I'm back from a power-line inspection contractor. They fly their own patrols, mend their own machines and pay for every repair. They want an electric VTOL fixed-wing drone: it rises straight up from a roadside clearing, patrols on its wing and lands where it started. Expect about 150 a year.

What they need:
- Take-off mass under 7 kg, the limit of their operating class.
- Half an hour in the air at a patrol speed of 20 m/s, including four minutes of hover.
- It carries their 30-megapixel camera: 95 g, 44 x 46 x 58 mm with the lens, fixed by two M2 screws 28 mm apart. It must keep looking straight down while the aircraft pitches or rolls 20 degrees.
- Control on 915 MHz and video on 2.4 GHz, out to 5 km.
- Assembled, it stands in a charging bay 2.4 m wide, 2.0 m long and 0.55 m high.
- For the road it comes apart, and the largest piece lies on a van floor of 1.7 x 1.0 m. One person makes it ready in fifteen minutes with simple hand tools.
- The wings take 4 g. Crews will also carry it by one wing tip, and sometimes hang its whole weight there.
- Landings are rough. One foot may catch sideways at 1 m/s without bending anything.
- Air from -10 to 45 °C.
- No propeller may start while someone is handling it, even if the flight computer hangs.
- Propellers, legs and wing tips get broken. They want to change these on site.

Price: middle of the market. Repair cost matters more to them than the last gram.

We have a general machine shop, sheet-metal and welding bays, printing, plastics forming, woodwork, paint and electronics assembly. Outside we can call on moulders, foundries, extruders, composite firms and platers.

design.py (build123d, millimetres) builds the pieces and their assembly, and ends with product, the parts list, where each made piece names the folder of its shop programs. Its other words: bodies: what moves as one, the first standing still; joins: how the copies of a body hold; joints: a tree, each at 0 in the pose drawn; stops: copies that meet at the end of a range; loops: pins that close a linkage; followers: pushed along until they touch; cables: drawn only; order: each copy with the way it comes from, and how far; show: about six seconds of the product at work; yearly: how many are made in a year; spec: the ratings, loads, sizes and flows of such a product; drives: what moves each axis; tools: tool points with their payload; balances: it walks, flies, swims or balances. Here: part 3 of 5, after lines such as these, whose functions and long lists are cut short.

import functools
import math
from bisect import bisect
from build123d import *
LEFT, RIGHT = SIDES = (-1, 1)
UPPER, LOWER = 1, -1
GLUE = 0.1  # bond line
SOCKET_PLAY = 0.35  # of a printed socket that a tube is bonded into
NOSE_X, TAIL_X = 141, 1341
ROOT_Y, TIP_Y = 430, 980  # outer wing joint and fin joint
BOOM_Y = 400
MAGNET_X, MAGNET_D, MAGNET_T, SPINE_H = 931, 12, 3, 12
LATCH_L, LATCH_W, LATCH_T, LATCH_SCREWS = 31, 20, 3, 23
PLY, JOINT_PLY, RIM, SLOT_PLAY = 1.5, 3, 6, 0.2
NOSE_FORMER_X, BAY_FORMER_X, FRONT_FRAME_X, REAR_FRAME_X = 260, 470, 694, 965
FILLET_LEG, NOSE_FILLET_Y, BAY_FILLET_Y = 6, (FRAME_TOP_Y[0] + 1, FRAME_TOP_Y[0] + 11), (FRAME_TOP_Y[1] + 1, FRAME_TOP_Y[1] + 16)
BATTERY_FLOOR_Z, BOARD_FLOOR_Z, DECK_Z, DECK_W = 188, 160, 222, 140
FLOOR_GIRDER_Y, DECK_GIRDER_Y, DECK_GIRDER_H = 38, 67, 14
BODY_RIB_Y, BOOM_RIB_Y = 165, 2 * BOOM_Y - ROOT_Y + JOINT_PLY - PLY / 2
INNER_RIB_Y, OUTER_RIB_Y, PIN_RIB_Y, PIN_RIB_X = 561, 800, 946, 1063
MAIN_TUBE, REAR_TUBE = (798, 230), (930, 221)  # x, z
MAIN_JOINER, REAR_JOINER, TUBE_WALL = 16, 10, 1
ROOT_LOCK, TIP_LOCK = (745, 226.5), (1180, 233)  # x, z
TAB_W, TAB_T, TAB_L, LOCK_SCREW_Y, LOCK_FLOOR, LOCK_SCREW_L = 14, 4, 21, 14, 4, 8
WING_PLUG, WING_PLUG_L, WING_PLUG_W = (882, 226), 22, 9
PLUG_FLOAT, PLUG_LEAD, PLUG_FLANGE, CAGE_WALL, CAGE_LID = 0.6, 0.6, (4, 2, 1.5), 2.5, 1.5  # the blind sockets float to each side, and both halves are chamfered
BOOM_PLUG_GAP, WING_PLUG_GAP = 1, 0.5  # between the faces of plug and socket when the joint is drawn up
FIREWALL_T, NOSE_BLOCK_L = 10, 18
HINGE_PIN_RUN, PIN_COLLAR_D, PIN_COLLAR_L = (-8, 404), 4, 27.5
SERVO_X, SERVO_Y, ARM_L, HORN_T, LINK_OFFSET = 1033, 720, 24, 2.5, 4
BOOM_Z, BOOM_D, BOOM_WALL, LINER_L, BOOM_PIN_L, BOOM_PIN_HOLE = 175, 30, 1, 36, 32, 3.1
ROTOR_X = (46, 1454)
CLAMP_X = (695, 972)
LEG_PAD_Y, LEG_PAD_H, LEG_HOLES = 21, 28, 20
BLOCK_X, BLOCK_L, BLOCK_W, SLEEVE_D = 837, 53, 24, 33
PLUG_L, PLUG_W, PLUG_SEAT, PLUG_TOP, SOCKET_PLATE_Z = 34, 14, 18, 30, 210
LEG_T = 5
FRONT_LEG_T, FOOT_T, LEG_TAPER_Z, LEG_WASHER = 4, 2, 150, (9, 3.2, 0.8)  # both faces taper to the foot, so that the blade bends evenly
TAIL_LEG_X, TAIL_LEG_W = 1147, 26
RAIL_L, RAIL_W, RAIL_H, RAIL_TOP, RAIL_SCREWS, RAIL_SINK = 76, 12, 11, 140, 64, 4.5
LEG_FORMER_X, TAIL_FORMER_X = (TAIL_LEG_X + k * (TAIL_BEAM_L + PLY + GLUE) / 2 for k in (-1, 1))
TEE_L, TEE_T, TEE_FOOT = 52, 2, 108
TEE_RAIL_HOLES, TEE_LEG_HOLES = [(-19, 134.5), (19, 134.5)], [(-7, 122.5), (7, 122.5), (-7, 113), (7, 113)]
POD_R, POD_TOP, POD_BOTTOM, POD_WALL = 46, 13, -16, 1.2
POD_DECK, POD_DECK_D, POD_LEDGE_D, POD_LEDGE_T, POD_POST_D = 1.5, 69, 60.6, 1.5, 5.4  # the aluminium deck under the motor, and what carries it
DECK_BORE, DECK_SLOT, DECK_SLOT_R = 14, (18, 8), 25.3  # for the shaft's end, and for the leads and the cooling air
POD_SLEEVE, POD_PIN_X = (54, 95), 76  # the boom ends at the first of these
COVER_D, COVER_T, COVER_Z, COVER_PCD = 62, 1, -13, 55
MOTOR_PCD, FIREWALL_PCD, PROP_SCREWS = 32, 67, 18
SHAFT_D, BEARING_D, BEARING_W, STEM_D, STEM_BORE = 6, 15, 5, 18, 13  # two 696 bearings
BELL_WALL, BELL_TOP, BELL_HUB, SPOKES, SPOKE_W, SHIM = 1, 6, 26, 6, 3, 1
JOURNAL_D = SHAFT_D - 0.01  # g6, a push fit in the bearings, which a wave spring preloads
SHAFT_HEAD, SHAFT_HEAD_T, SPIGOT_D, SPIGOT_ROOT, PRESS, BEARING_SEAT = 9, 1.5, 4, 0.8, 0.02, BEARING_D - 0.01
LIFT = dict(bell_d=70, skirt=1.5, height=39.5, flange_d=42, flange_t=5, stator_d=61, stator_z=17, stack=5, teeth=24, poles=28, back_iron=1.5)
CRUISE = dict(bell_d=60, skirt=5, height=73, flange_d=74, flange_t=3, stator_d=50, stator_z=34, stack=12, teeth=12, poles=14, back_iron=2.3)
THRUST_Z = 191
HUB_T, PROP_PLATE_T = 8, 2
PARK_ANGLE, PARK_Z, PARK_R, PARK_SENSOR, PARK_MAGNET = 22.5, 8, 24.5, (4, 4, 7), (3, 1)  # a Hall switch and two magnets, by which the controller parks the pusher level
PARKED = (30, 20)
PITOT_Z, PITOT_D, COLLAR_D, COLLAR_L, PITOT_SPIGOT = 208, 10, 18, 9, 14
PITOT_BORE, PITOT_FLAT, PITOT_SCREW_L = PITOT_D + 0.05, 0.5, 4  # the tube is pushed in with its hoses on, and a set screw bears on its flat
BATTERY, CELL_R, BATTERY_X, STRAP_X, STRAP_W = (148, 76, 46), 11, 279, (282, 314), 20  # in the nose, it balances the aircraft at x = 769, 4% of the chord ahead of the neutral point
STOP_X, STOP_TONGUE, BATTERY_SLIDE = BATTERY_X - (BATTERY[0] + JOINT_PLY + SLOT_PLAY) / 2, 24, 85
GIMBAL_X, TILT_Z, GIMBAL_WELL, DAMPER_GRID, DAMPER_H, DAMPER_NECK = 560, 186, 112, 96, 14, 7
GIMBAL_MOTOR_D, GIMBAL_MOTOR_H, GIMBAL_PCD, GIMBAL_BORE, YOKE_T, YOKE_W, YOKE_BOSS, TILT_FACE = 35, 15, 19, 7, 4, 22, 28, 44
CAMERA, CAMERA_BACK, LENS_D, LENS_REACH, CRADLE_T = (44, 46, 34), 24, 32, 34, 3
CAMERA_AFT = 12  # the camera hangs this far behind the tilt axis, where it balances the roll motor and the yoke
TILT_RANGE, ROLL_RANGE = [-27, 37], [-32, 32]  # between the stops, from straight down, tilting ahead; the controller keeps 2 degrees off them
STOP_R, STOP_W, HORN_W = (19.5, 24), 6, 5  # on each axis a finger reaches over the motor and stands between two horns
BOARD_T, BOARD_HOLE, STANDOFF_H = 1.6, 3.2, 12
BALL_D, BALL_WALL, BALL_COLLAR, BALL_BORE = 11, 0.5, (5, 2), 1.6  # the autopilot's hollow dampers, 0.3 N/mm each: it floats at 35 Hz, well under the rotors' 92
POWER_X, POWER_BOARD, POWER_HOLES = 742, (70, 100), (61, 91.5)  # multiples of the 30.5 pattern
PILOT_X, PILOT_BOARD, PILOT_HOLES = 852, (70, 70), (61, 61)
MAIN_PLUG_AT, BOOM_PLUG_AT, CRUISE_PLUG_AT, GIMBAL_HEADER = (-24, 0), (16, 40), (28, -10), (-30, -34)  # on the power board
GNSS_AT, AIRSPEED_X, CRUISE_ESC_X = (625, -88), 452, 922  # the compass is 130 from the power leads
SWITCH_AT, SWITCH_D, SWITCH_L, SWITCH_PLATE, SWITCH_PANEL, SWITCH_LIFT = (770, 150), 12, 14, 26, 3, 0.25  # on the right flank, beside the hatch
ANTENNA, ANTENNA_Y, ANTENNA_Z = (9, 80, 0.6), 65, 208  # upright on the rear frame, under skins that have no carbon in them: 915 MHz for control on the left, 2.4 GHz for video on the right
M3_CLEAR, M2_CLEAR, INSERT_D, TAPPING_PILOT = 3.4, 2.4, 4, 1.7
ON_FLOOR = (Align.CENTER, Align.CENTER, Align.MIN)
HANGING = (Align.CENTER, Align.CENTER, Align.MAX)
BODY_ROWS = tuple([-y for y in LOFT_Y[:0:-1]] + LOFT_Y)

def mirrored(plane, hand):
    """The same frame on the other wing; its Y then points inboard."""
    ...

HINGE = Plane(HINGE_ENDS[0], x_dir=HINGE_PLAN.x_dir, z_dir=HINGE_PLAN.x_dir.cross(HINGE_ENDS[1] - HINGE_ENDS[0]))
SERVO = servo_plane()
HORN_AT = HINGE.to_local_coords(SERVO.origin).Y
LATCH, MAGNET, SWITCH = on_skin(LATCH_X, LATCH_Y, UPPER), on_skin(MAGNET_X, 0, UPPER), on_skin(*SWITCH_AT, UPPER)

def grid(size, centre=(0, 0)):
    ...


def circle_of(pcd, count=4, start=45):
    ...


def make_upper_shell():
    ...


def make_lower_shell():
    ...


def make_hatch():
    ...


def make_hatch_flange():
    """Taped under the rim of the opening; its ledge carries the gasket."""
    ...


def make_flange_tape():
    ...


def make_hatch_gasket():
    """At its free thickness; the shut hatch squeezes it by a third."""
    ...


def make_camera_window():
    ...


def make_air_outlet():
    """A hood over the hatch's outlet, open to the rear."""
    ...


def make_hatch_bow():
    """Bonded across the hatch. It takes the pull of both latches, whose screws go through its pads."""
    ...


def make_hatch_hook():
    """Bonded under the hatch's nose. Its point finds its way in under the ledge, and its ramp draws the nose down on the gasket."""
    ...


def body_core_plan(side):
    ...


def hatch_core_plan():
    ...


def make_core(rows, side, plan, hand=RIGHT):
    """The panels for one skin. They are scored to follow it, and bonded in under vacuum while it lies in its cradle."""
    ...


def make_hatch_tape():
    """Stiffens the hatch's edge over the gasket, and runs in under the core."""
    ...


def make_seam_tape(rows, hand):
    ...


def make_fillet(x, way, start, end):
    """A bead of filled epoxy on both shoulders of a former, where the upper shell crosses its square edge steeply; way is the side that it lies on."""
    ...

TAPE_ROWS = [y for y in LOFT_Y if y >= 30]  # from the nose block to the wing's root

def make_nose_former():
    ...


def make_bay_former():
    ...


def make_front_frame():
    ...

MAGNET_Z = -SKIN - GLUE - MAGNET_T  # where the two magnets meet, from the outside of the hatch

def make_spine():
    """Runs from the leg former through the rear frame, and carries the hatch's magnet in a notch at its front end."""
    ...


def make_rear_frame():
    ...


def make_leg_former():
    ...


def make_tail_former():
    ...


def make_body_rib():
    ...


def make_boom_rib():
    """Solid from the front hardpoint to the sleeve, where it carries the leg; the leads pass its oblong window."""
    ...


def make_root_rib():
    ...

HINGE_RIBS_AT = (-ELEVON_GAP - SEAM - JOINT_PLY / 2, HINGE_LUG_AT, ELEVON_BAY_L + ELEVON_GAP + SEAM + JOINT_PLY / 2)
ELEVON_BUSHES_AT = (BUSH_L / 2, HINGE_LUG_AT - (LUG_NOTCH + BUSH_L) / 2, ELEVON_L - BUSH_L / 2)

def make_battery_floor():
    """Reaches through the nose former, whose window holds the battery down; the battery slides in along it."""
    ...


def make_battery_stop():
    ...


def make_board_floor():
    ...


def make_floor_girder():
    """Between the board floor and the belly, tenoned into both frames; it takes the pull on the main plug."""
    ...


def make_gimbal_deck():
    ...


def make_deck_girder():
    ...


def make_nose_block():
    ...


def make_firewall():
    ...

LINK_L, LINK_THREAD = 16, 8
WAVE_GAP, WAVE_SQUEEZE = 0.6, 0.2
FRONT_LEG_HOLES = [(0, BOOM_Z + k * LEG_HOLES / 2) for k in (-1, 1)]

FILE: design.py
def make_tail_rail():
    """Screwed up to the belly at its ends; thinned in the middle to the leg's thickness. Z from its top."""
    with BuildPart() as rail:
        Box(RAIL_L, RAIL_W, RAIL_H, align=HANGING)
        with GridLocations(0, LEG_T + RAIL_W, 1, 2):
            Box(TEE_L, RAIL_W, RAIL_H, align=HANGING, mode=Mode.SUBTRACT)
        with Locations(Plane.XY.offset(-RAIL_H).rotated((180, 0, 0))), GridLocations(RAIL_SCREWS, 0, 2, 1):
            CounterBoreHole(M3_CLEAR / 2, 6.5 / 2, RAIL_SINK)
        with Locations(*[(x, 0, z - RAIL_TOP) for x, z in TEE_RAIL_HOLES]):
            Cylinder(M3_CLEAR / 2, RAIL_W, rotation=(90, 0, 0), mode=Mode.SUBTRACT)
    return rail.part


def make_tee_plate():
    with BuildPart() as plate:
        with BuildSketch() as tee:
            with Locations((0, RAIL_TOP)):
                Rectangle(TEE_L - 1, RAIL_H, align=(Align.CENTER, Align.MAX))
                Rectangle(TAIL_LEG_W, RAIL_TOP - TEE_FOOT, align=(Align.CENTER, Align.MAX))
            fillet(tee.vertices(), 1.5)
            with Locations(*TEE_RAIL_HOLES, *TEE_LEG_HOLES):
                Circle(M3_CLEAR / 2, mode=Mode.SUBTRACT)
        extrude(amount=TEE_T)
    return plate.part


def make_pitot_socket():
    """The collar on the nose, tapped M3 from below; Z runs forward from the nose."""
    with BuildPart() as socket:
        Cylinder(COLLAR_D / 2, COLLAR_L, align=ON_FLOOR)
        Cylinder(PITOT_SPIGOT / 2, NOSE_BLOCK_L - 4, align=HANGING)
        chamfer([socket.edges().sort_by(Axis.Z)[k] for k in (0, -1)], 0.5)
        with Locations((0, 0, COLLAR_L)):
            Hole(PITOT_BORE / 2)
        with BuildSketch(Plane.YZ):
            with Locations((0, COLLAR_L / 2)):
                Circle(3 / 2)
        extrude(amount=-COLLAR_D / 2, mode=Mode.SUBTRACT)
    return socket.part


PITOT_BARB = 2.4


def make_pitot_tube():
    reach = NOSE_X - COLLAR_L
    with BuildPart() as tube:
        with BuildSketch(Plane.XZ):
            Polygon((0, -12), (PITOT_D / 2 - 0.5, -12), (PITOT_D / 2, -11.5), (PITOT_D / 2, 0), (7, 0), (7, 2), (PITOT_D / 2, 4), (PITOT_D / 2, reach - 30), (3.5, reach - 22),
                    (3.5, reach - 1.5), (2, reach), (1, reach), (1, reach - 30), (0, reach - 30), align=None)
        revolve(axis=Axis.Z)
        with Locations(*[(0, k * PITOT_BARB, -12) for k in (-1, 1)]):
            Cylinder(1.5, 10, align=HANGING)
        with Locations((PITOT_FLAT - PITOT_D / 2, 0, -COLLAR_L / 2)):
            Box(2, PITOT_D, 4, align=(Align.MAX, Align.CENTER, Align.CENTER), mode=Mode.SUBTRACT)
    return tube.part


# ================================================================ Motor mounts and motors
def make_motor_mount():
    """A dish under the motor that houses its controller, with a sleeve along +X for the boom. Its deck lies on a ledge and four posts, and closes it to a stiff box."""
    inner, seat = POD_R - POD_WALL, POD_TOP - POD_DECK
    with BuildPart() as pod:
        with BuildSketch(Plane.XZ) as outside:
            Polygon((0, POD_BOTTOM), (POD_R, POD_BOTTOM), (POD_R, POD_TOP), (0, POD_TOP), align=None)
            for z, radius in ((POD_BOTTOM, 13), (POD_TOP, 11)):
                fillet(outside.vertices().sort_by_distance((POD_R, z, 0))[0], radius)
        revolve(axis=Axis.Z)
        for x, across, tall in ((22, 31, 12.5), (40, 20.5, 15), (POD_SLEEVE[0] - 2, SLEEVE_D / 2, SLEEVE_D / 2)):
            with BuildSketch(Plane.YZ.offset(x)):
                with Locations((0, (tall - SLEEVE_D / 2) / 3)):
                    Ellipse(across, tall)
        loft()
        with BuildSketch(Plane.YZ.offset(POD_SLEEVE[0] - 2)):
            Circle(SLEEVE_D / 2)
        extrude(amount=POD_SLEEVE[1] - POD_SLEEVE[0] + 2)
        with BuildSketch(Plane.XZ) as room:
            Polygon((0, POD_BOTTOM), (COVER_D / 2 + 0.3, POD_BOTTOM), (COVER_D / 2 + 0.3, COVER_Z), (23.5, COVER_Z), (23.5, COVER_Z + POD_WALL), (inner, COVER_Z + POD_WALL),
                    (inner, seat - POD_LEDGE_T), (POD_LEDGE_D / 2, seat - POD_LEDGE_T), (POD_LEDGE_D / 2, seat), (POD_DECK_D / 2 + SLOT_PLAY, seat),
                    (POD_DECK_D / 2 + SLOT_PLAY, SLEEVE_D), (0, SLEEVE_D), align=None)
            for z, radius in ((COVER_Z + POD_WALL, 9.5), (seat - POD_LEDGE_T, 7)):
                fillet(room.vertices().sort_by_distance((inner, z, 0))[0], radius)
        revolve(axis=Axis.Z, mode=Mode.SUBTRACT)
        with BuildSketch(Plane.YZ.offset(POD_SLEEVE[0])):  # socket for the boom
            Circle((BOOM_D + SOCKET_PLAY) / 2)
        extrude(amount=POD_SLEEVE[1], mode=Mode.SUBTRACT)
        for x, across, tall in ((32, 21, 9.5), (44, 16.5, 12.5), (POD_SLEEVE[0], BOOM_D / 2 - BOOM_WALL, BOOM_D / 2 - BOOM_WALL)):  # cable way
            with BuildSketch(Plane.YZ.offset(x)):
                Ellipse(across, tall)
        loft(mode=Mode.SUBTRACT)
        with Locations(*[(x, y, COVER_Z) for x, y in circle_of(COVER_PCD)]):
            Cylinder(POD_POST_D / 2, seat - COVER_Z, align=ON_FLOOR)
            Cylinder(TAPPING_PILOT / 2, seat - COVER_Z, align=ON_FLOOR, mode=Mode.SUBTRACT)
        with BuildSketch(Plane.XY.offset(seat)):  # ties each post to the ledge
            with PolarLocations(COVER_PCD / 2, 4, 45):
                Rectangle(POD_POST_D, POD_POST_D - 1, align=(Align.MIN, Align.CENTER))
                Circle(TAPPING_PILOT / 2, mode=Mode.SUBTRACT)
        extrude(amount=-2 * POD_LEDGE_T)
        with Locations((POD_PIN_X, 0, 0)):
            Cylinder(BOOM_PIN_HOLE / 2, SLEEVE_D, mode=Mode.SUBTRACT)
    return pod.part


def make_motor_deck():
    """Bonded and screwed into the mount. The motor is screwed to it metal on metal, and it spreads the motor's heat."""
    with BuildPart() as deck:
        with BuildSketch():
            Circle(POD_DECK_D / 2)
            Circle(DECK_BORE / 2, mode=Mode.SUBTRACT)
            for places, d in ((circle_of(MOTOR_PCD), M3_CLEAR), (circle_of(COVER_PCD), M2_CLEAR), LIFT_VENTS):
                with Locations(*places):
                    Circle(d / 2, mode=Mode.SUBTRACT)
            with PolarLocations(DECK_SLOT_R, 4):
                SlotOverall(*DECK_SLOT, rotation=90, mode=Mode.SUBTRACT)
        extrude(amount=POD_DECK)
    return deck.part


def make_mount_cover():
    """Closes the mount from below, and is the controller's heat sink."""
    with BuildPart() as cover:
        with BuildSketch():
            Circle(COVER_D / 2)
            with Locations(*circle_of(COVER_PCD)):
                Circle(M2_CLEAR / 2, mode=Mode.SUBTRACT)
            for y, length in ((14, 26), (19, 18)):
                with GridLocations(0, 2 * y, 1, 2):
                    SlotOverall(length, 2.5, mode=Mode.SUBTRACT)
        extrude(amount=COVER_T)
    return cover.part


def stem_top(motor):
    return motor["height"] - BELL_TOP - SHIM


def ring_seat(motor):
    """Height of the step in the bell that the magnet ring stops on, and the ring's own height."""
    return motor["stator_z"] + motor["stack"] + 1, motor["stack"] + 2


def motor_base(motor, holes):
    """Flange and stem: the stator sits on the stem's shoulder, and a bearing in each end."""
    flange, top, seat = motor["flange_t"], stem_top(motor), BEARING_SEAT / 2
    with BuildPart() as base:
        with BuildSketch(Plane.XZ):
            Polygon((seat + 0.3, 0), (motor["flange_d"] / 2 - 0.3, 0), (motor["flange_d"] / 2, 0.3), (motor["flange_d"] / 2, flange), (STEM_D / 2 + 1, flange),
                    (STEM_D / 2 + 1, motor["stator_z"]), (STEM_D / 2, motor["stator_z"]), (STEM_D / 2, top - 0.4), (STEM_D / 2 - 0.4, top), (seat + 0.3, top),
                    (seat, top - 0.3), (seat, top - BEARING_W), (STEM_BORE / 2, top - BEARING_W), (STEM_BORE / 2, BEARING_W),
                    (seat, BEARING_W), (seat, 0.3), align=None)
        revolve(axis=Axis.Z)
        for places, d in holes:
            with Locations(*places):
                Cylinder(d / 2, flange, align=ON_FLOOR, mode=Mode.SUBTRACT)
    return base.part


LIFT_VENTS, CRUISE_VENTS = (circle_of(31, 4, 0), 8), (circle_of(40, 8, 0), 12)


def make_lift_base():
    return motor_base(LIFT, [(circle_of(MOTOR_PCD), 3), LIFT_VENTS])


def make_cruise_base():
    return motor_base(CRUISE, [(circle_of(FIREWALL_PCD), M3_CLEAR), CRUISE_VENTS])


def make_grommet():
    hole, plate = CRUISE_VENTS[1] / 2, CRUISE["flange_t"]
    with BuildPart() as grommet:
        with BuildSketch(Plane.XZ):
            Polygon((hole - 2.5, -1.2), (hole + 1, -1.2), (hole + 1, 0), (hole, 0), (hole, plate), (hole + 0.8, plate), (hole - 0.3, plate + 1.5), (hole - 2.5, plate + 1.5), align=None)
        revolve(axis=Axis.Z)
    return grommet.part


def bell_windows(motor):
    with BuildSketch() as windows:
        Circle(motor["bell_d"] / 2 - BELL_WALL - 0.8)
        Circle(BELL_HUB / 2, mode=Mode.SUBTRACT)
        with PolarLocations(0, SPOKES):
            Rectangle(motor["bell_d"], SPOKE_W, align=(Align.MIN, Align.CENTER), mode=Mode.SUBTRACT)
        fillet(windows.vertices(), 3)
    return windows.sketch


def make_bell(motor):
    """The turning cup: spokes on top for cooling, a step for the magnet ring, two tapped holes for the propeller. It is balanced with putty once its magnets are in."""
    radius, top, (seat, _) = motor["bell_d"] / 2, motor["height"], ring_seat(motor)
    bore = radius - BELL_WALL
    with BuildPart() as bell:
        with BuildSketch(Plane.XZ):
            Polygon((bore, motor["skirt"]), (radius, motor["skirt"]), (radius, top - 0.8), (radius - 0.8, top), (SHAFT_HEAD / 2 + 0.25, top),
                    (SHAFT_HEAD / 2 + 0.25, top - SHAFT_HEAD_T - 0.1), (SHAFT_D / 2 - PRESS / 2, top - SHAFT_HEAD_T - 0.1), (SHAFT_D / 2 - PRESS / 2, top - BELL_TOP),
                    (bore - 0.4, top - BELL_TOP), (bore - 0.4, seat), (bore, seat), align=None)
        revolve(axis=Axis.Z)
        extrude(bell_windows(motor).moved(Pos(0, 0, top)), amount=-BELL_TOP, mode=Mode.SUBTRACT)
        with Locations((0, 0, top)), GridLocations(PROP_SCREWS, 0, 2, 1):
            Hole(3 / 2, BELL_TOP)
    return bell.part


CLIP_D, CLIP_T = 5, 0.7


def journal_end(motor):
    return stem_top(motor) + SHIM / 2


def make_shaft(motor):
    """Pressed into the bell down to its head; its spigot centres the propeller, and a clip holds it under the lower bearing."""
    top = motor["height"] - 0.1
    with BuildPart() as shaft:
        with BuildSketch(Plane.XZ) as half:
            groove = -SHIM - CLIP_T - 0.05
            Polygon((0, groove - 1.5), (JOURNAL_D / 2 - 0.4, groove - 1.5), (JOURNAL_D / 2, groove - 1.1), (JOURNAL_D / 2, groove), (CLIP_D / 2, groove), (CLIP_D / 2, -SHIM),
                    (JOURNAL_D / 2, -SHIM), (JOURNAL_D / 2, journal_end(motor)), (SHAFT_D / 2, journal_end(motor)), (SHAFT_D / 2, top - SHAFT_HEAD_T),
                    (SHAFT_HEAD / 2, top - SHAFT_HEAD_T), (SHAFT_HEAD / 2, top), (SPIGOT_D / 2, top),
                    (SPIGOT_D / 2, top + 4.6), (SPIGOT_D / 2 - 0.4, top + 5), (0, top + 5), align=None)
            fillet(half.vertices().sort_by_distance((SPIGOT_D / 2, top, 0))[0], SPIGOT_ROOT)
        revolve(axis=Axis.Z)
    return shaft.part


def stator_radii(motor):
    """Root and tip of the coils."""
    return (21 if motor is LIFT else 13.5), motor["stator_d"] / 2 - 1.4


def tooth_width(motor):
    return 2.4 if motor is LIFT else 3.6


def make_stator(motor):
    root, tip = stator_radii(motor)
    with BuildPart() as core:
        with BuildSketch():
            Circle(motor["stator_d"] / 2)
            Circle(tip + 0.2, mode=Mode.SUBTRACT)
            with PolarLocations(tip, motor["teeth"], 180 / motor["teeth"]):
                Rectangle(5, 2, mode=Mode.SUBTRACT)
            Circle(root - 0.2)
            with PolarLocations(0, motor["teeth"]):
                Rectangle(tip + 0.6, tooth_width(motor), align=(Align.MIN, Align.CENTER))
            if motor is LIFT:
                with PolarLocations(14.7, 8):
                    Circle(3.9, mode=Mode.SUBTRACT)
            Circle(STEM_D / 2 + 0.02, mode=Mode.SUBTRACT)
        extrude(amount=motor["stack"])
    return core.part


COIL_END = 2.5


def make_winding(motor):
    (root, tip), stack = stator_radii(motor), motor["stack"]
    with BuildPart() as copper:
        for k in range(motor["teeth"]):
            with BuildSketch(Plane.YZ.rotated((0, 0, k * 360 / motor["teeth"])).offset(root)):
                with Locations((0, stack / 2)):
                    RectangleRounded(2 * root * math.tan(math.pi / motor["teeth"]) - 0.3, stack + 2 * COIL_END, 2)
                    Rectangle(tooth_width(motor), stack, mode=Mode.SUBTRACT)
        extrude(amount=tip - root - 0.3)
        with BuildSketch(Plane.XY.offset(-1)):  # the joins from coil to coil
            Circle(root + 3)
            Circle(root + 1.5, mode=Mode.SUBTRACT)
        extrude(amount=-1)
    return copper.part


def make_magnet_ring(motor):
    outside, gap = motor["bell_d"] / 2 - BELL_WALL - 0.02, motor["stator_d"] / 2 + 0.35
    with BuildPart() as ring:
        with BuildSketch():
            Circle(outside)
            Circle(outside - motor["back_iron"], mode=Mode.SUBTRACT)
            with PolarLocations(gap, motor["poles"]):
                Rectangle(outside - gap - motor["back_iron"] + 0.3, round(4.8 * gap / motor["poles"]), align=(Align.MIN, Align.CENTER))
        extrude(amount=ring_seat(motor)[1])
        chamfer(ring.faces().sort_by(Axis.Z)[-1].outer_wire().edges(), 0.25)
    return ring.part


def blade_section(chord, thickness, hand, thrust):
    with BuildSketch() as profile:
        with BuildLine():
            for crest in (0.6, -0.4):
                ThreePointArc((-chord / 2, 0), (hand * chord / 20, thrust * crest * thickness), (chord / 2, 0))
        make_face()
    return profile.sketch


def make_propeller(blade, hand, thrust=1):
    """Two blades along X on a flat hub. Hand 1 turns anticlockwise seen from +Z; thrust 1 pulls away from the motor, -1 pushes on it."""
    with BuildPart() as prop:
        for radius, chord, thickness, pitch in blade:
            with BuildSketch(Plane.YZ.offset(radius)):
                with Locations(Pos(0, HUB_T / 2 + min(radius / 20, 2.5) - 0.5) * Rot(0, 0, hand * thrust * pitch)):
                    add(blade_section(chord, thickness, hand, thrust))
        one = loft()
        Cylinder(BELL_HUB / 2, HUB_T, align=ON_FLOOR)
        add(one, rotation=(0, 0, 180))
        with Locations((0, 0, HUB_T)):
            Hole((SPIGOT_D + 0.1) / 2)
            with GridLocations(PROP_SCREWS, 0, 2, 1):
                Hole(3.2 / 2)
        Cone(SPIGOT_D / 2 + SPIGOT_ROOT, SPIGOT_D / 2, SPIGOT_ROOT, align=ON_FLOOR, mode=Mode.SUBTRACT)
    return prop.part


def make_propeller_plate():
    with BuildPart() as plate:
        with BuildSketch():
            Circle(BELL_HUB / 2 - 0.25)
            Circle(SPIGOT_D / 2, mode=Mode.SUBTRACT)
            with GridLocations(PROP_SCREWS, 0, 2, 1):
                Circle(M3_CLEAR / 2, mode=Mode.SUBTRACT)
        extrude(amount=PROP_PLATE_T)
    return plate.part

# ================================================================ Camera gimbal
# The outer axis tilts the camera fore and aft and the inner one rolls it, so that straight down lies in the middle of its travel.
GIMBAL_PLATE_Z = DECK_Z + PLY + DAMPER_H
ROLL_FACE = CAMERA[0] / 2 + 2.5 + CRADLE_T - CAMERA_AFT  # the cradle's face on the roll motor, ahead of the axes' crossing
HANGER_Y, HANGER_TOP, HANGER_FOOT, HANGER_SINK = TILT_FACE + GIMBAL_MOTOR_H, GIMBAL_PLATE_Z - TILT_Z, 6, 2
HANGER_SCREWS, HANGER_CHEEK = grid((14, 16), (0, HANGER_Y - 14)), [(0, -8), (5, 0), (5, 14), (0, 24)]
GIMBAL_STATOR_H = 4.5
CAMERA_SCREWS = [(0, k * 14) for k in (-1, 1)]


def make_gimbal_plate():
    with BuildPart() as plate:
        with BuildSketch():
            RectangleRounded(GIMBAL_ESC[0] + 2, GIMBAL_ESC[1] + 2, 3)
            with PolarLocations(0, 2, 45, 180):
                SlotCenterToCenter(DAMPER_GRID * math.sqrt(2), 14)
            RectangleRounded(YOKE_W + 2, HANGER_Y, 3, align=(Align.CENTER, Align.MIN))
            with GridLocations(DAMPER_GRID, DAMPER_GRID, 2, 2):
                Circle(DAMPER_NECK / 2, mode=Mode.SUBTRACT)
            with Locations(*HANGER_SCREWS):
                Circle(M2_CLEAR / 2, mode=Mode.SUBTRACT)
        extrude(amount=PLY)
    return plate.part


def motor_holes():
    with BuildSketch() as holes:
        Circle(GIMBAL_BORE / 2 + 0.5)
        with Locations(*circle_of(GIMBAL_PCD)):
            Circle(M2_CLEAR / 2)
    return holes.sketch


def horns(angles, start=0):
    """Two horns about the origin, which meet a finger that points along +Y, turned by start, when they have swung by these angles."""
    with BuildSketch() as pair:
        for angle in angles:
            with Locations(Rot(0, 0, start - angle) * Pos(math.copysign(STOP_W + HORN_W, angle) / 2, STOP_R[1])):
                Rectangle(HORN_W, STOP_R[1] - YOKE_W / 2 + 1, align=(Align.CENTER, Align.MAX))
    return pair.sketch


def make_gimbal_hanger():
    """Screwed under the damped plate; carries the tilt motor on +Y. The origin is where the axes cross."""
    with BuildPart() as hanger:
        with BuildSketch(Plane.XZ.offset(-HANGER_Y)):
            Circle(YOKE_BOSS / 2)
            Rectangle(YOKE_W, HANGER_TOP, align=(Align.CENTER, Align.MIN))
            add(motor_holes(), mode=Mode.SUBTRACT)
        extrude(amount=-YOKE_T)
        with Locations((0, HANGER_Y, HANGER_TOP)):
            Box(YOKE_W, 26, HANGER_FOOT, align=(Align.CENTER, Align.MAX, Align.MAX))
        with Locations((0, HANGER_Y, STOP_R[0])):  # finger of the tilt stop
            Box(STOP_W, GIMBAL_MOTOR_H + YOKE_T, STOP_R[1] - STOP_R[0], align=(Align.CENTER, Align.MAX, Align.MIN))
        for x, reach, foot in ((0, GIMBAL_MOTOR_H + YOKE_T, STOP_R[0]), *((k * (YOKE_W / 2 - 1), 5, GIMBAL_MOTOR_D / 2 - 2) for k in (-1, 1))):  # ribs
            with Locations((x, HANGER_Y, foot)):
                Box(2, reach, HANGER_TOP - foot, align=(Align.CENTER, Align.MAX, Align.MIN))
        for way in (-1, 1):  # cheeks behind the motor
            with BuildSketch(Plane.YZ.offset(way * YOKE_W / 2)):
                with Locations((HANGER_Y + YOKE_T, 0)):
                    Polygon(*HANGER_CHEEK, align=None)
            extrude(amount=-way * 2)
        with BuildSketch(Plane.XZ.offset(-HANGER_Y - YOKE_T)):
            with Locations(*circle_of(GIMBAL_PCD)):
                Circle(4.4 / 2)
        extrude(amount=HANGER_SINK, mode=Mode.SUBTRACT)
        with Locations(*[(x, y, HANGER_TOP) for x, y in HANGER_SCREWS]):
            Cylinder(TAPPING_PILOT / 2, HANGER_FOOT, align=HANGING, mode=Mode.SUBTRACT)
    return hanger.part


def make_gimbal_yoke():
    """Turns on the tilt motor, and carries the roll motor ahead of the camera."""
    front, side, corner = -ROLL_FACE - GIMBAL_MOTOR_H, TILT_FACE - YOKE_T, GIMBAL_MOTOR_D / 2 + 1.5
    with BuildPart() as yoke:
        with BuildSketch():
            inner = [(front, 0), (front, corner), (-YOKE_W / 2, side - 1.5), (-YOKE_W / 2, side), (0, side)]
            outer = [(0, TILT_FACE), (-YOKE_W / 2 - 4, TILT_FACE), (front - YOKE_T, corner + 5.5), (front - YOKE_T, 0)]
            Polygon(*(inner + outer), align=None)
        extrude(amount=YOKE_W / 2, both=True)
        for face in (Plane.YZ.offset(front), Plane.XZ.offset(-side)):
            with BuildSketch(face):
                Circle(YOKE_BOSS / 2)
            extrude(amount=-YOKE_T)
            with BuildSketch(face):
                add(motor_holes())
            extrude(amount=-YOKE_T, mode=Mode.SUBTRACT)
        with BuildSketch(Plane.XZ.offset(-side)):
            add(horns([-angle for angle in TILT_RANGE]))
        extrude(amount=-YOKE_T)
        with BuildSketch(Plane.XZ):  # finger of the roll stop, under the motor
            Polygon((front - YOKE_T, -YOKE_W / 2), (front - YOKE_T, -STOP_R[1]), (CRADLE_T - ROLL_FACE, -STOP_R[1]), (CRADLE_T - ROLL_FACE, -STOP_R[0]),
                    (front, -STOP_R[0]), (front, -YOKE_W / 2), align=None)
        extrude(amount=STOP_W / 2, both=True)
    return yoke.part


def make_camera_cradle():
    top = CAMERA_BACK + CRADLE_T
    with BuildPart() as cradle:
        with BuildSketch(Plane.XY.offset(CAMERA_BACK)):
            with Locations((CAMERA_AFT, 0)):
                RectangleRounded(14, 38, 4)
                Rectangle(ROLL_FACE + CAMERA_AFT, YOKE_W, align=(Align.MAX, Align.CENTER))
                with Locations(*CAMERA_SCREWS):
                    Circle(M2_CLEAR / 2, mode=Mode.SUBTRACT)
        extrude(amount=CRADLE_T)
        with BuildSketch(Plane.YZ.offset(-ROLL_FACE)):
            Circle(YOKE_BOSS / 2)
            Rectangle(YOKE_W, top, align=(Align.CENTER, Align.MIN))
            add(horns(ROLL_RANGE, 180))
            add(motor_holes(), mode=Mode.SUBTRACT)
        extrude(amount=CRADLE_T)
        with Locations((CRADLE_T - ROLL_FACE, 0, CAMERA_BACK)):  # rib behind the upright
            Box(2, YOKE_W, CAMERA_BACK - GIMBAL_PCD / 2, align=(Align.MIN, Align.CENTER, Align.MAX))
    return cradle.part


def make_gimbal_stator():
    """The fixed half of a hollow-shaft gimbal motor, with its encoder; Z from its mounting face."""
    with BuildPart() as stator:
        Cylinder(GIMBAL_MOTOR_D / 2, GIMBAL_STATOR_H, align=ON_FLOOR)
        Cylinder(14, 10, align=ON_FLOOR)
        Cylinder(GIMBAL_BORE / 2, 10, align=ON_FLOOR, mode=Mode.SUBTRACT)
        with Locations(*circle_of(GIMBAL_PCD)):
            Cylinder(2 / 2, 4.5, align=ON_FLOOR, mode=Mode.SUBTRACT)
    return stator.part


def make_gimbal_rotor():
    with BuildPart() as rotor:
        with Locations((0, 0, GIMBAL_MOTOR_H)):
            Cylinder(GIMBAL_MOTOR_D / 2, GIMBAL_MOTOR_H - GIMBAL_STATOR_H - 0.3, align=HANGING)
            chamfer(rotor.edges().sort_by(Axis.Z)[-1], 1)
            Cylinder(GIMBAL_BORE / 2, GIMBAL_MOTOR_H, align=HANGING, mode=Mode.SUBTRACT)
        Cylinder(14.05, 10.05, align=ON_FLOOR, mode=Mode.SUBTRACT)
        with Locations(*[(x, y, GIMBAL_MOTOR_H) for x, y in circle_of(GIMBAL_PCD)]):
            Cylinder(2 / 2, 4.5, align=HANGING, mode=Mode.SUBTRACT)
    return rotor.part


def make_camera():
    with BuildPart() as camera:
        with Locations((0, 0, CAMERA_BACK)):
            Box(*CAMERA, align=HANGING)
        fillet(camera.edges().filter_by(Axis.Z), 4)
        Cylinder(LENS_D / 2, LENS_REACH, align=HANGING)
        with Locations((0, 0, -LENS_REACH)):
            Cylinder(LENS_D / 2 - 3, 2, align=ON_FLOOR, mode=Mode.SUBTRACT)
        with Locations(*[(x, y, CAMERA_BACK) for x, y in CAMERA_SCREWS]):
            Cylinder(2 / 2, 5, align=HANGING, mode=Mode.SUBTRACT)
    return camera.part


def make_damper():
    """A rubber ball with a neck and a lip at each end; Z from the deck's top."""
    neck, lip = DAMPER_NECK / 2, DAMPER_NECK / 2 + 0.8
    half = [(2, -PLY - 2), (neck - 0.5, -PLY - 2), (lip, -PLY), (neck, -PLY), (neck, 0), (5.5, 0), (5.5, 1.5)]
    with BuildPart() as damper:
        with BuildSketch(Plane.XZ):
            with BuildLine():
                Polyline(*half[::-1], *[(r, DAMPER_H - z) for r, z in half])
                ThreePointArc(half[-1], (7.5, DAMPER_H / 2), (half[-1][0], DAMPER_H - half[-1][1]))
            make_face()
        revolve(axis=Axis.Z)
    return damper.part


# ================================================================ Boards, battery and plugs
MAIN = dict(size=(12, 26), socket=18, grip=12, nose=10, pitch=13, pin=6)  # the battery's plug
BRANCH = dict(size=(8, 16), socket=15, grip=8, nose=8, pitch=7.2, pin=3.5)  # XT60
PHASE_PLUG, FEED_PLUG = dict(size=(5.5, 13), grip=7, nose=5), dict(size=(6, 16), grip=7, nose=5)  # MR30; XT30 with two signal pins
PUSHER_PLUG, SERVO_PLUG = dict(size=(8, 21), grip=9, nose=7), dict(size=(5, 9), grip=4, nose=4)  # MR60; three pins
POWER_SOCKETS = [(Pos(*MAIN_PLUG_AT), MAIN), *((Pos(BOOM_PLUG_AT[0], hand * BOOM_PLUG_AT[1]) * Rot(0, 0, -90), BRANCH) for hand in SIDES), (Pos(*CRUISE_PLUG_AT), BRANCH)]


def board(size, holes):
    with BuildSketch() as outline:
        RectangleRounded(*size, 3)
        with Locations(*grid(holes)):
            Circle(BOARD_HOLE / 2, mode=Mode.SUBTRACT)
    return outline.sketch


def make_power_board():
    with BuildPart() as laminate:
        extrude(board(POWER_BOARD, POWER_HOLES), amount=BOARD_T)
        for at, plug in POWER_SOCKETS:
            with Locations(Pos(0, 0, BOARD_T) * at), GridLocations(0, plug["pitch"], 1, 2):
                Hole(plug["pin"] / 2 + 0.1)
    return laminate.part


def make_autopilot_board():
    with BuildPart() as laminate:
        extrude(board(PILOT_BOARD, PILOT_HOLES), amount=BOARD_T)
    return laminate.part


def keyed(size, grow=0.0):
    """The outline of an XT plug, with two corners cut so that it goes in one way round."""
    with BuildSketch() as outline:
        Rectangle(size[0] + 2 * grow, size[1] + 2 * grow)
        chamfer(outline.vertices().group_by(Axis.Y)[0], 0.3 * size[0] + 0.6 * grow)
    return outline.sketch


def plug_socket(plug, mouth):
    """The room for a plug's nose under the frame mouth."""
    return Solid.extrude(keyed(plug["size"], -1).face(), Vector(0, 0, -plug["nose"] - SLOT_PLAY)).moved(mouth)


def make_board_socket(plug):
    with BuildPart() as socket:
        extrude(keyed(plug["size"]), amount=plug["socket"])
        add(plug_socket(plug, Pos(0, 0, plug["socket"])), mode=Mode.SUBTRACT)
        with GridLocations(0, plug["pitch"], 1, 2):
            Cylinder(plug["pin"] / 2, BOARD_T + 2, align=HANGING)
    return socket.part


def make_plug(plug):
    with BuildPart() as body:
        extrude(keyed(plug["size"]), amount=plug["grip"])
        extrude(keyed(plug["size"], PRESS / 2 - 1), amount=-plug["nose"])
    return body.part


def connector(size, length, nose, socket, flange=None):
    """One half of a keyed block connector; Z runs from its mating face into its own body."""
    with BuildPart() as half:
        with BuildSketch():
            RectangleRounded(*size, 1)
        extrude(amount=length)
        if flange:
            with Locations((0, 0, flange)):
                Box(size[0] + 2 * PLUG_FLANGE[0], size[1] + 2 * PLUG_FLANGE[1], PLUG_FLANGE[2], align=ON_FLOOR)
        with BuildSketch():
            Trapezoid(size[0] - 4 + 0.2 * socket, size[1] - 3 + 0.2 * socket, 80)
        extrude(amount=nose + 0.2 if socket else -nose, mode=Mode.SUBTRACT if socket else Mode.ADD)
        front = half.faces().sort_by(Axis.Z)[0]
        chamfer((front.inner_wires()[0] if socket else front).edges(), PLUG_LEAD)
    return half.part


BOOM_SOCKET_H, BOOM_PLUG_NOSE, WING_PLUG_H, WING_PLUG_NOSE = 11, 8, 11, 6.5


def make_boom_plug():
    return connector((PLUG_L, PLUG_W), PLUG_TOP - PLUG_SEAT, BOOM_PLUG_NOSE, False)


def make_boom_socket():
    return connector((PLUG_L, PLUG_W), BOOM_SOCKET_H, BOOM_PLUG_NOSE, True, SOCKET_PLATE_Z + JOINT_PLY - BOOM_Z - PLUG_TOP - BOOM_PLUG_GAP)


def make_wing_plug(socket):
    return connector((WING_PLUG_L, WING_PLUG_W), WING_PLUG_H, WING_PLUG_NOSE, socket, JOINT_PLY if socket else JOINT_PLY - WING_PLUG_GAP)


def make_cage(length, width):
    """Bonded over a socket's flange, which stays free to slide in it; Z from the bonded face."""
    over_ends, over_sides, thick = PLUG_FLANGE
    room = (length + 2 * (over_ends + PLUG_FLOAT), width + 2 * (over_sides + PLUG_FLOAT))
    with BuildPart() as cage:
        with BuildSketch():
            RectangleRounded(room[0] + 2 * CAGE_WALL, room[1] + 2 * CAGE_WALL, CAGE_WALL)
            Rectangle(length + 2 * PLUG_FLOAT, width + 2 * PLUG_FLOAT, mode=Mode.SUBTRACT)
        extrude(amount=thick + SLOT_PLAY + CAGE_LID)
        Box(*room, thick + SLOT_PLAY, align=ON_FLOOR, mode=Mode.SUBTRACT)
    return cage.part


def make_battery():
    with BuildPart() as pack:
        Box(*BATTERY, align=ON_FLOOR)
        fillet(pack.edges().filter_by(Axis.Y).group_by(Axis.X)[0], CELL_R)
        fillet(pack.faces().filter_by(Axis.Y).edges(), 2)
    return pack.part


def make_strap():
    """Round the battery and under its floor; Z from the floor's top."""
    with BuildPart() as strap:
        with BuildSketch(Plane.YZ):
            with Locations((0, (BATTERY[2] - JOINT_PLY) / 2)):
                for grow, mode in ((1.2, Mode.ADD), (0, Mode.SUBTRACT)):
                    RectangleRounded(BATTERY[1] + 2 * grow, BATTERY[2] + JOINT_PLY + 2 * grow, 0.5 + grow, mode=mode)
        extrude(amount=STRAP_W / 2, both=True)
    return strap.part


def module(length, width, tall, fins=0, sockets=()):
    """A cased unit that stands on its tape; sockets are a plug and its mouth."""
    with BuildPart() as case:
        with BuildSketch():
            RectangleRounded(length, width, 2.5)
        extrude(amount=tall)
        chamfer(case.edges().group_by(Axis.Z)[-1], 0.6)
        if fins:
            with Locations((0, 0, tall)), GridLocations(length / (fins + 1), 0, fins, 1):
                Box(2, width, 2, align=HANGING, mode=Mode.SUBTRACT)
        for plug, mouth in sockets:
            add(plug_socket(plug, mouth), mode=Mode.SUBTRACT)
    return case.part


LIFT_ESC, CRUISE_ESC, RADIO, RECEIVER, AIRSPEED, GIMBAL_ESC = (36, 21, 8), (30, 60, 13), (50, 27, 11), (36, 22, 7), (20, 26, 10), (32, 30, 7)
GNSS_D, GNSS_H = 46, 14
PHASE_SOCKET, FEED_SOCKET = (Pos(way * (LIFT_ESC[0] / 2 - 5), 0, LIFT_ESC[2]) for way in (-1, 1))
PUSHER_SOCKET = Pos(CRUISE_ESC[0] / 2, 0, 6) * Rot(0, 90, 0)


def slab(size):
    with BuildPart() as part:
        Box(*size, align=ON_FLOOR)
    return part.part


def make_board_damper():
    """A thin hollow ball with a collar, a neck and a lip at each end; Z from the floor's top."""
    neck, (collar, high), bore = BOARD_HOLE / 2, BALL_COLLAR, BALL_BORE / 2
    end = lambda plate: [(bore, -plate - 2), (neck - 0.3, -plate - 2), (neck + 0.6, -plate), (neck, -plate), (neck, 0), (collar / 2, 0), (collar / 2, high), (bore, high)]
    with BuildPart() as mount:
        with Locations((0, 0, STANDOFF_H / 2)):
            Sphere(BALL_D / 2)
            Cylinder(collar / 2 - 0.5, STANDOFF_H, mode=Mode.SUBTRACT)
            Sphere(BALL_D / 2 - BALL_WALL, mode=Mode.SUBTRACT)
        with BuildSketch(Plane.XZ):
            Polygon(*end(PLY), align=None)
            Polygon(*[(r, STANDOFF_H - z) for r, z in end(BOARD_T)[::-1]], align=None)
        revolve(axis=Axis.Z)
    return mount.part


def make_gnss():
    with BuildPart() as puck:
        Cylinder(GNSS_D / 2, GNSS_H, align=ON_FLOOR)
        fillet(puck.edges().sort_by(Axis.Z)[-1], 6)
    return puck.part


def make_arming_switch():
    """Snaps in from outside, behind its plate."""
    r, catch = SWITCH_D / 2, -SWITCH_LIFT - SWITCH_PANEL - GLUE
    with BuildPart() as switch:
        with BuildSketch(Plane.XZ):
            Polygon((0, -SWITCH_L), (r, -SWITCH_L), (r, catch - 3), (r + 0.6, catch), (r, catch), (r, 0), (r + 1.5, 0), (r + 1.5, 1.2), (r - 1.5, 1.2), (r - 1.5, 2.5), (0, 2.5), align=None)
        revolve(axis=Axis.Z)
    return switch.part


# ================================================================ Tubes and standard parts
def tube(outside, inside, length):
    with BuildPart() as part:
        Cylinder(outside / 2, length, align=ON_FLOOR)
        if inside:
            Cylinder(inside / 2, length, align=ON_FLOOR, mode=Mode.SUBTRACT)
    return part.part


def make_joiner(d, length):
    """The end that enters the centre wing is chamfered."""
    with BuildPart() as joiner:
        add(tube(d, d - 2 * TUBE_WALL, length))
        chamfer(joiner.faces().sort_by(Axis.Z)[-1].outer_wire().edges(), 0.6)
    return joiner.part


BOOM_ENDS = (ROTOR_X[0] + POD_SLEEVE[0], ROTOR_X[1] - POD_SLEEVE[0])


def make_boom():
    """Roll-wrapped carbon tube, bought cut and drilled; X as on the aircraft."""
    with BuildPart() as boom:
        with BuildSketch(Plane.YZ.offset(BOOM_ENDS[0])):
            Circle(BOOM_D / 2)
            Circle(BOOM_D / 2 - BOOM_WALL, mode=Mode.SUBTRACT)
        extrude(amount=BOOM_ENDS[1] - BOOM_ENDS[0])
        with BuildSketch():  # cable window
            with Locations((BLOCK_X, 0)):
                SlotOverall(PLUG_L, PLUG_W - 2)
        extrude(amount=BOOM_D, mode=Mode.SUBTRACT)
        with Locations((BLOCK_X, 0, 0)):
            Cylinder(BOOM_PIN_HOLE / 2, SLEEVE_D, rotation=(90, 0, 0), mode=Mode.SUBTRACT)
        with Locations((ROTOR_X[0] + POD_PIN_X, 0, 0), (ROTOR_X[1] - POD_PIN_X, 0, 0)):
            Cylinder(BOOM_PIN_HOLE / 2, SLEEVE_D, mode=Mode.SUBTRACT)
    return boom.part


def screw(d, length, head_d, head_h, key, domed=False):
    """Head above z = 0, shank below; key is the hexagon socket, or 0 for a cross recess."""
    with BuildPart() as part:
        Cylinder(head_d / 2, head_h, align=ON_FLOOR)
        fillet(part.edges().sort_by(Axis.Z)[-1], 0.8 * head_h if domed else 0.3)
        Cylinder(d / 2, length, align=HANGING)
        chamfer(part.edges().sort_by(Axis.Z)[0], 0.12 * d)
        with BuildSketch(Plane.XY.offset(head_h)):
            if key:
                RegularPolygon(key / 2, 6, major_radius=False)
            else:
                with PolarLocations(0, 2, 0, 180):
                    Rectangle(d, 0.25 * d)
        extrude(amount=-0.55 * head_h, mode=Mode.SUBTRACT)
    return part.part


def cap_screw(d, length):
    return screw(d, length, *{2: (3.8, 2, 1.5), 3: (5.5, 3, 2.5)}[d])


def button_screw(length):
    return screw(3, length, 5.7, 1.65, 2, True)


def pan_screw(length):
    return screw(2, length, 4, 1.6, 0, True)


def tapping_screw(length):
    return screw(2.2, length, 4.2, 1.8, 0, True)


def set_screw(length):
    with BuildPart() as part:
        Cylinder(3 / 2, length, align=HANGING)
        chamfer(part.edges().sort_by(Axis.Z)[0], 0.36)
        with BuildSketch():
            RegularPolygon(1.5 / 2, 6, major_radius=False)
        extrude(amount=-1.5, mode=Mode.SUBTRACT)
    return part.part


def hexagon(across, bore, tall):
    with BuildPart() as part:
        with BuildSketch():
            RegularPolygon(across / 2, 6, major_radius=False)
            Circle(bore / 2, mode=Mode.SUBTRACT)
        extrude(amount=tall)
    return part.part


def make_nyloc():
    with BuildPart() as nut:
        add(hexagon(5.5, 3, 2.4))
        Cylinder(2.6, 4, align=ON_FLOOR)
        fillet(nut.edges().sort_by(Axis.Z)[-1], 0.6)
        Cylinder(3 / 2, 4, align=ON_FLOOR, mode=Mode.SUBTRACT)
    return nut.part


def insert(length):
    with BuildPart() as part:
        Cylinder(INSERT_D / 2, length, align=HANGING)
        Cylinder(3 / 2, length, align=HANGING, mode=Mode.SUBTRACT)
    return part.part


def make_bearing_ring(inner):
    with BuildPart() as ring:
        add(tube(8.9, SHAFT_D, BEARING_W) if inner else tube(BEARING_D, 9.4, BEARING_W))
        with Locations((0, 0, BEARING_W / 2)):
            Torus(5, 0.85 if inner else 0.8, mode=Mode.SUBTRACT if inner else Mode.ADD)
    return ring.part


def make_clip():
    with BuildPart() as clip:
        with BuildSketch():
            Circle(11 / 2)
            Circle(CLIP_D / 2, mode=Mode.SUBTRACT)
            Polygon((0, -1.7), (6, -3.4), (6, 3.4), (0, 1.7), align=None, mode=Mode.SUBTRACT)
        extrude(amount=CLIP_T)
    return clip.part


def make_pin(d, length):
    with BuildPart() as pin:
        Cylinder(d / 2, length, align=ON_FLOOR)
        chamfer(pin.edges().filter_by(GeomType.CIRCLE), min(0.1 * d, 0.3))
    return pin.part


# ================================================================ Places: left before right, front before rear
FLIP, ABOUT = Rot(180, 0, 0), Rot(0, 0, 180)


def flip(vector, hand):
    x, y, z = vector
    return Vector(x, hand * y, z)


def on_edge(origin, along, thickness, hand=RIGHT, up=(0, 0, 1)):
    """A flat piece that stands on edge, centred on its thickness."""
    along, up = flip(along, hand), flip(up, hand)
    return Plane(flip(origin, hand), x_dir=along, z_dir=along.cross(up)).location * Pos(0, 0, -thickness / 2)


def across(x):
    return on_edge((x, 0, 0), (0, 1, 0), PLY)


def ribs_at(y, thickness=PLY, x=0):
    return [on_edge((x, y, 0), (1, 0, 0), thickness, hand) for hand in SIDES]


def spars_on(plan):
    return [on_edge(plan.origin, plan.y_dir, PLY, hand) for hand in SIDES]


def hinge_ribs_at(run):
    return [on_edge(HINGE.from_local_coords((0, run, 0)), HINGE.x_dir, JOINT_PLY, hand, HINGE.z_dir) for hand in SIDES]


def facing(x, y, z, way):
    """Z along the span, to the right for way 1; Y is up."""
    return Plane((x, y, z), x_dir=(-way, 0, 0), z_dir=(0, way, 0)).location


def spanwise(xz, y, way=1):
    """On both wings at y, pointing outboard, or inboard for way -1."""
    return [facing(xz[0], hand * y, xz[1], hand * way) for hand in SIDES]


def on_booms(x, z=BOOM_Z):
    return [Pos(x, hand * BOOM_Y, z) for hand in SIDES]


def spread(frames, points, z=0, turn=Rot()):
    return [frame * Pos(x, y, z) * turn for frame in frames for x, y in points]


def shifted(frames, *moves):
    return [frame * move for frame in frames for move in moves]


def placed(piece, places):
    return [place * piece for place in places]


def handed(frames, turn):
    """Turns the left one of a pair of frames, so that one piece serves both wings."""
    return [frames[0] * turn, frames[1]]


PODS = on_booms(ROTOR_X[0]) + shifted(on_booms(ROTOR_X[1]), ABOUT)
LIFT_MOTORS = shifted(PODS, Pos(0, 0, POD_TOP))
LIFT_ROTORS = [motor * Rot(0, 0, hand * angle) for motor, (angle, hand) in zip(LIFT_MOTORS, [(a, h) for a in PARKED for h in SIDES])]
CRUISE_MOTOR = Pos(TAIL_X, 0, THRUST_Z) * Rot(0, 90, 0)
PHASES = (-1, 0, 1)
LEAD_WAYS = spread([CRUISE_MOTOR], [CRUISE_VENTS[0][n] for n in PHASES])
CRUISE_ROTOR = CRUISE_MOTOR * Rot(0, 0, 90)
ROTORS = [(at, LIFT) for at in LIFT_ROTORS] + [(CRUISE_ROTOR, CRUISE)]
BEARINGS = [at * Pos(0, 0, z) for at, motor in ROTORS for z in (0, stem_top(motor) - BEARING_W)]
HUBS = [at * Pos(0, 0, motor["height"]) for at, motor in ROTORS]
CLAMPS = [at * (ABOUT if hand == RIGHT else Rot()) for x in CLAMP_X for at, hand in zip(on_booms(x), SIDES)]
BLOCKS = on_booms(BLOCK_X)
RAIL = Pos(TAIL_LEG_X, 0, RAIL_TOP)
RAIL_HOLES = [(k * RAIL_SCREWS / 2, 0) for k in (-1, 1)]
TEE_HOLES = [facing(TAIL_LEG_X + x, 0, z, -1) for x, z in TEE_RAIL_HOLES + TEE_LEG_HOLES]
PITOT = Pos(NOSE_X, 0, PITOT_Z) * Rot(0, -90, 0)
ROOT_LOCKS = handed([Pos(ROOT_LOCK[0], hand * ROOT_Y, ROOT_LOCK[1] - TAB_T / 2) for hand in SIDES], ABOUT)
TIP_LOCKS = handed([Pos(TIP_LOCK[0], hand * TIP_Y, TIP_LOCK[1] - TAB_T / 2) * ABOUT for hand in SIDES], ABOUT)
JOINER_END, HINGE_PIN_L = INNER_RIB_Y + 3, HINGE_PIN_RUN[1] - HINGE_PIN_RUN[0]
HINGES = [mirrored(HINGE, hand) for hand in SIDES]
SERVOS = [mirrored(SERVO, hand) for hand in SIDES]
ARMS = handed([mirrored(Plane(SERVO.origin, x_dir=HINGE.x_dir, z_dir=HINGE.z_dir), hand) for hand in SIDES], ABOUT)
HORNS = handed([at * Pos(0, hand * HORN_AT, 0) for at, hand in zip(HINGES, SIDES)], ABOUT)
BALLS = [at * Pos(0, LINK_OFFSET, -ARM_L) * Rot(-90, 0, 0) for pair in zip(ARMS, HORNS) for at in pair]  # Z outboard along the hinge
LINKS = [Plane(a.position, x_dir=b.position - a.position, z_dir=Plane(a).z_dir).location for pair in (BALLS[:2], BALLS[2:]) for a, b in (pair, pair[::-1])]
ROD_L = round((BALLS[1].position - BALLS[0].position).length - 2 * (LINK_L - LINK_THREAD))
LATCHES = handed([mirrored(LATCH, hand) for hand in SIDES], ABOUT)
LATCH_HOLES = [(k * LATCH_SCREWS / 2, 0) for k in (-1, 1)]
CROSSING = Pos(GIMBAL_X, 0, TILT_Z)
TILT = CROSSING * Pos(0, HANGER_Y, 0) * Rot(90, 0, 0)
ROLL = CROSSING * Pos(-ROLL_FACE - GIMBAL_MOTOR_H, 0, 0) * Rot(0, 90, 0)
DECK_TOP, FLOOR_TOP, TRAY_TOP = DECK_Z + PLY, BOARD_FLOOR_Z + PLY, BATTERY_FLOOR_Z + JOINT_PLY
BOARD_Z = FLOOR_TOP + STANDOFF_H
POWER_POSTS, PILOT_POSTS = (spread([Pos(x, 0, FLOOR_TOP)], grid(holes)) for x, holes in ((POWER_X, POWER_HOLES), (PILOT_X, PILOT_HOLES)))
MAIN_SOCKET, *BRANCH_SOCKETS = (Pos(POWER_X, 0, BOARD_Z + BOARD_T) * at for at, _ in POWER_SOCKETS)
LIFT_CONTROLLERS, CRUISE_CONTROLLER = shifted(PODS, Pos(0, 0, COVER_Z)), Pos(CRUISE_ESC_X, 0, FLOOR_TOP)
SERVO_CASES = handed(SERVOS, FLIP)
HINGE_LINES = shifted(handed(HINGES, ABOUT), Rot(-90, 0, 0))  # Z outboard along the hinge
RIB_BUSHES = shifted(HINGE_LINES, *(Pos(0, 0, run) * turn for run, turn in zip(HINGE_RIBS_AT, (Rot(), FLIP, FLIP))))
ELEVON_BUSHES = shifted(HINGE_LINES, *(Pos(0, 0, run) * turn for run, turn in zip(ELEVON_BUSHES_AT, (FLIP, Rot(), Rot()))))
LOCK_SCREWS = spread(ROOT_LOCKS + TIP_LOCKS, [(0, LOCK_SCREW_Y)])
LEG_SCREWS = [at * Pos(0, LEG_PAD_Y + FRONT_LEG_T, z - BOOM_Z) * Rot(-90, 0, 0) for at in CLAMPS[:2] for _, z in FRONT_LEG_HOLES]
CAMERA_AT = CROSSING * Pos(CAMERA_AFT, 0, 0)
PARK = CRUISE_MOTOR * Rot(0, 0, PARK_ANGLE)
ANTENNAS = [Plane((REAR_FRAME_X - PLY / 2, hand * ANTENNA_Y, ANTENNA_Z), x_dir=(0, -1, 0), z_dir=(-1, 0, 0)).location for hand in SIDES]
WAVE_DRAWN = SHIM + WAVE_SQUEEZE
# Thrust bears on a solid shim, and the wave spring lies at the other bearing.
SHIMS = [at * Pos(0, 0, -SHIM if motor is LIFT else stem_top(motor)) for at, motor in ROTORS]
PRELOADS = [at * (Pos(0, 0, stem_top(motor)) if motor is LIFT else FLIP) for at, motor in ROTORS]
HANDS = ((LEFT, "left"), (RIGHT, "right"))


def make_pushrod():
    with BuildPart() as rod:
        Cylinder(2 / 2, ROD_L, align=HANGING)
        chamfer(rod.edges().sort_by(Axis.Z)[0], 0.24)
    return rod.part


if __name__ == "__main__":
    assembly = Compound(children=[
        Pos() * make_lower_shell(),  # Lower shell-1
        Pos() * make_upper_shell(),  # Upper shell-1
        Pos() * make_core(BODY_ROWS, LOWER, body_core_plan(LOWER)),  # Lower core-1
        Pos() * make_core(BODY_ROWS, UPPER, body_core_plan(UPPER)),  # Upper core-1
        Pos() * make_seam_tape(TAPE_ROWS, LEFT),  # Left body tape-1
        Pos() * make_seam_tape(TAPE_ROWS, RIGHT),  # Right body tape-1
        Pos() * make_fillet(NOSE_FORMER_X, -1, *NOSE_FILLET_Y),  # Nose fillet-1
        Pos() * make_fillet(BAY_FORMER_X, 1, *BAY_FILLET_Y),  # Bay fillet-1
        Pos() * make_hatch_flange(),  # Hatch flange-1
        Pos() * make_flange_tape(),  # Flange tape-1
        Pos() * make_hatch_gasket(),  # Hatch gasket-1
        Pos() * make_hatch(),  # Hatch-1
        Pos() * make_hatch_tape(),  # Hatch tape-1
        Pos() * make_core(BODY_ROWS, UPPER, hatch_core_plan()),  # Hatch core-1
        Pos() * make_air_outlet(),  # Air outlet-1
        Pos() * make_hatch_bow(),  # Hatch bow-1
        Pos() * make_hatch_hook(),  # Hatch hook-1
        *[MAGNET.location * Pos(0, 0, z) * make_pin(MAGNET_D, MAGNET_T) for z in (MAGNET_Z, MAGNET_Z - MAGNET_T)],  # Hatch magnet
        ribs_at(0, JOINT_PLY)[1] * make_spine(),  # Spine-1
        Pos() * make_camera_window(),  # Camera window-1
        Pos() * make_nose_block(),  # Nose block-1
        Pos() * make_firewall(),  # Firewall-1
        across(NOSE_FORMER_X) * make_nose_former(),  # Nose former-1
        across(BAY_FORMER_X) * make_bay_former(),  # Bay former-1
        across(FRONT_FRAME_X) * make_front_frame(),  # Front frame-1
        across(REAR_FRAME_X) * make_rear_frame(),  # Rear frame-1
        across(LEG_FORMER_X) * make_leg_former(),  # Leg former-1
        across(TAIL_FORMER_X) * make_tail_former(),  # Tail former-1
        Pos(0, 0, BATTERY_FLOOR_Z) * make_battery_floor(),  # Battery floor-1
        on_edge((STOP_X, 0, TRAY_TOP), (0, 1, 0), JOINT_PLY) * make_battery_stop(),  # Battery stop-1
        Pos(0, 0, BOARD_FLOOR_Z) * make_board_floor(),  # Board floor-1
        *placed(make_floor_girder(), ribs_at(FLOOR_GIRDER_Y)),  # Floor girder
        Pos(0, 0, DECK_Z) * make_gimbal_deck(),  # Gimbal deck-1
        *placed(make_deck_girder(), ribs_at(DECK_GIRDER_Y)),  # Deck girder
        *placed(make_body_rib(), ribs_at(BODY_RIB_Y)),  # Body rib
        *placed(make_boom_rib(), ribs_at(BOOM_RIB_Y)),  # Boom rib
        *placed(make_root_rib(), ribs_at(ROOT_Y - JOINT_PLY / 2, JOINT_PLY)),  # Root rib
        facing(MAIN_TUBE[0], -ROOT_Y, MAIN_TUBE[1], 1) * tube(MAIN_JOINER + 2 * TUBE_WALL, MAIN_JOINER + GLUE, 2 * ROOT_Y),  # Main sleeve-1
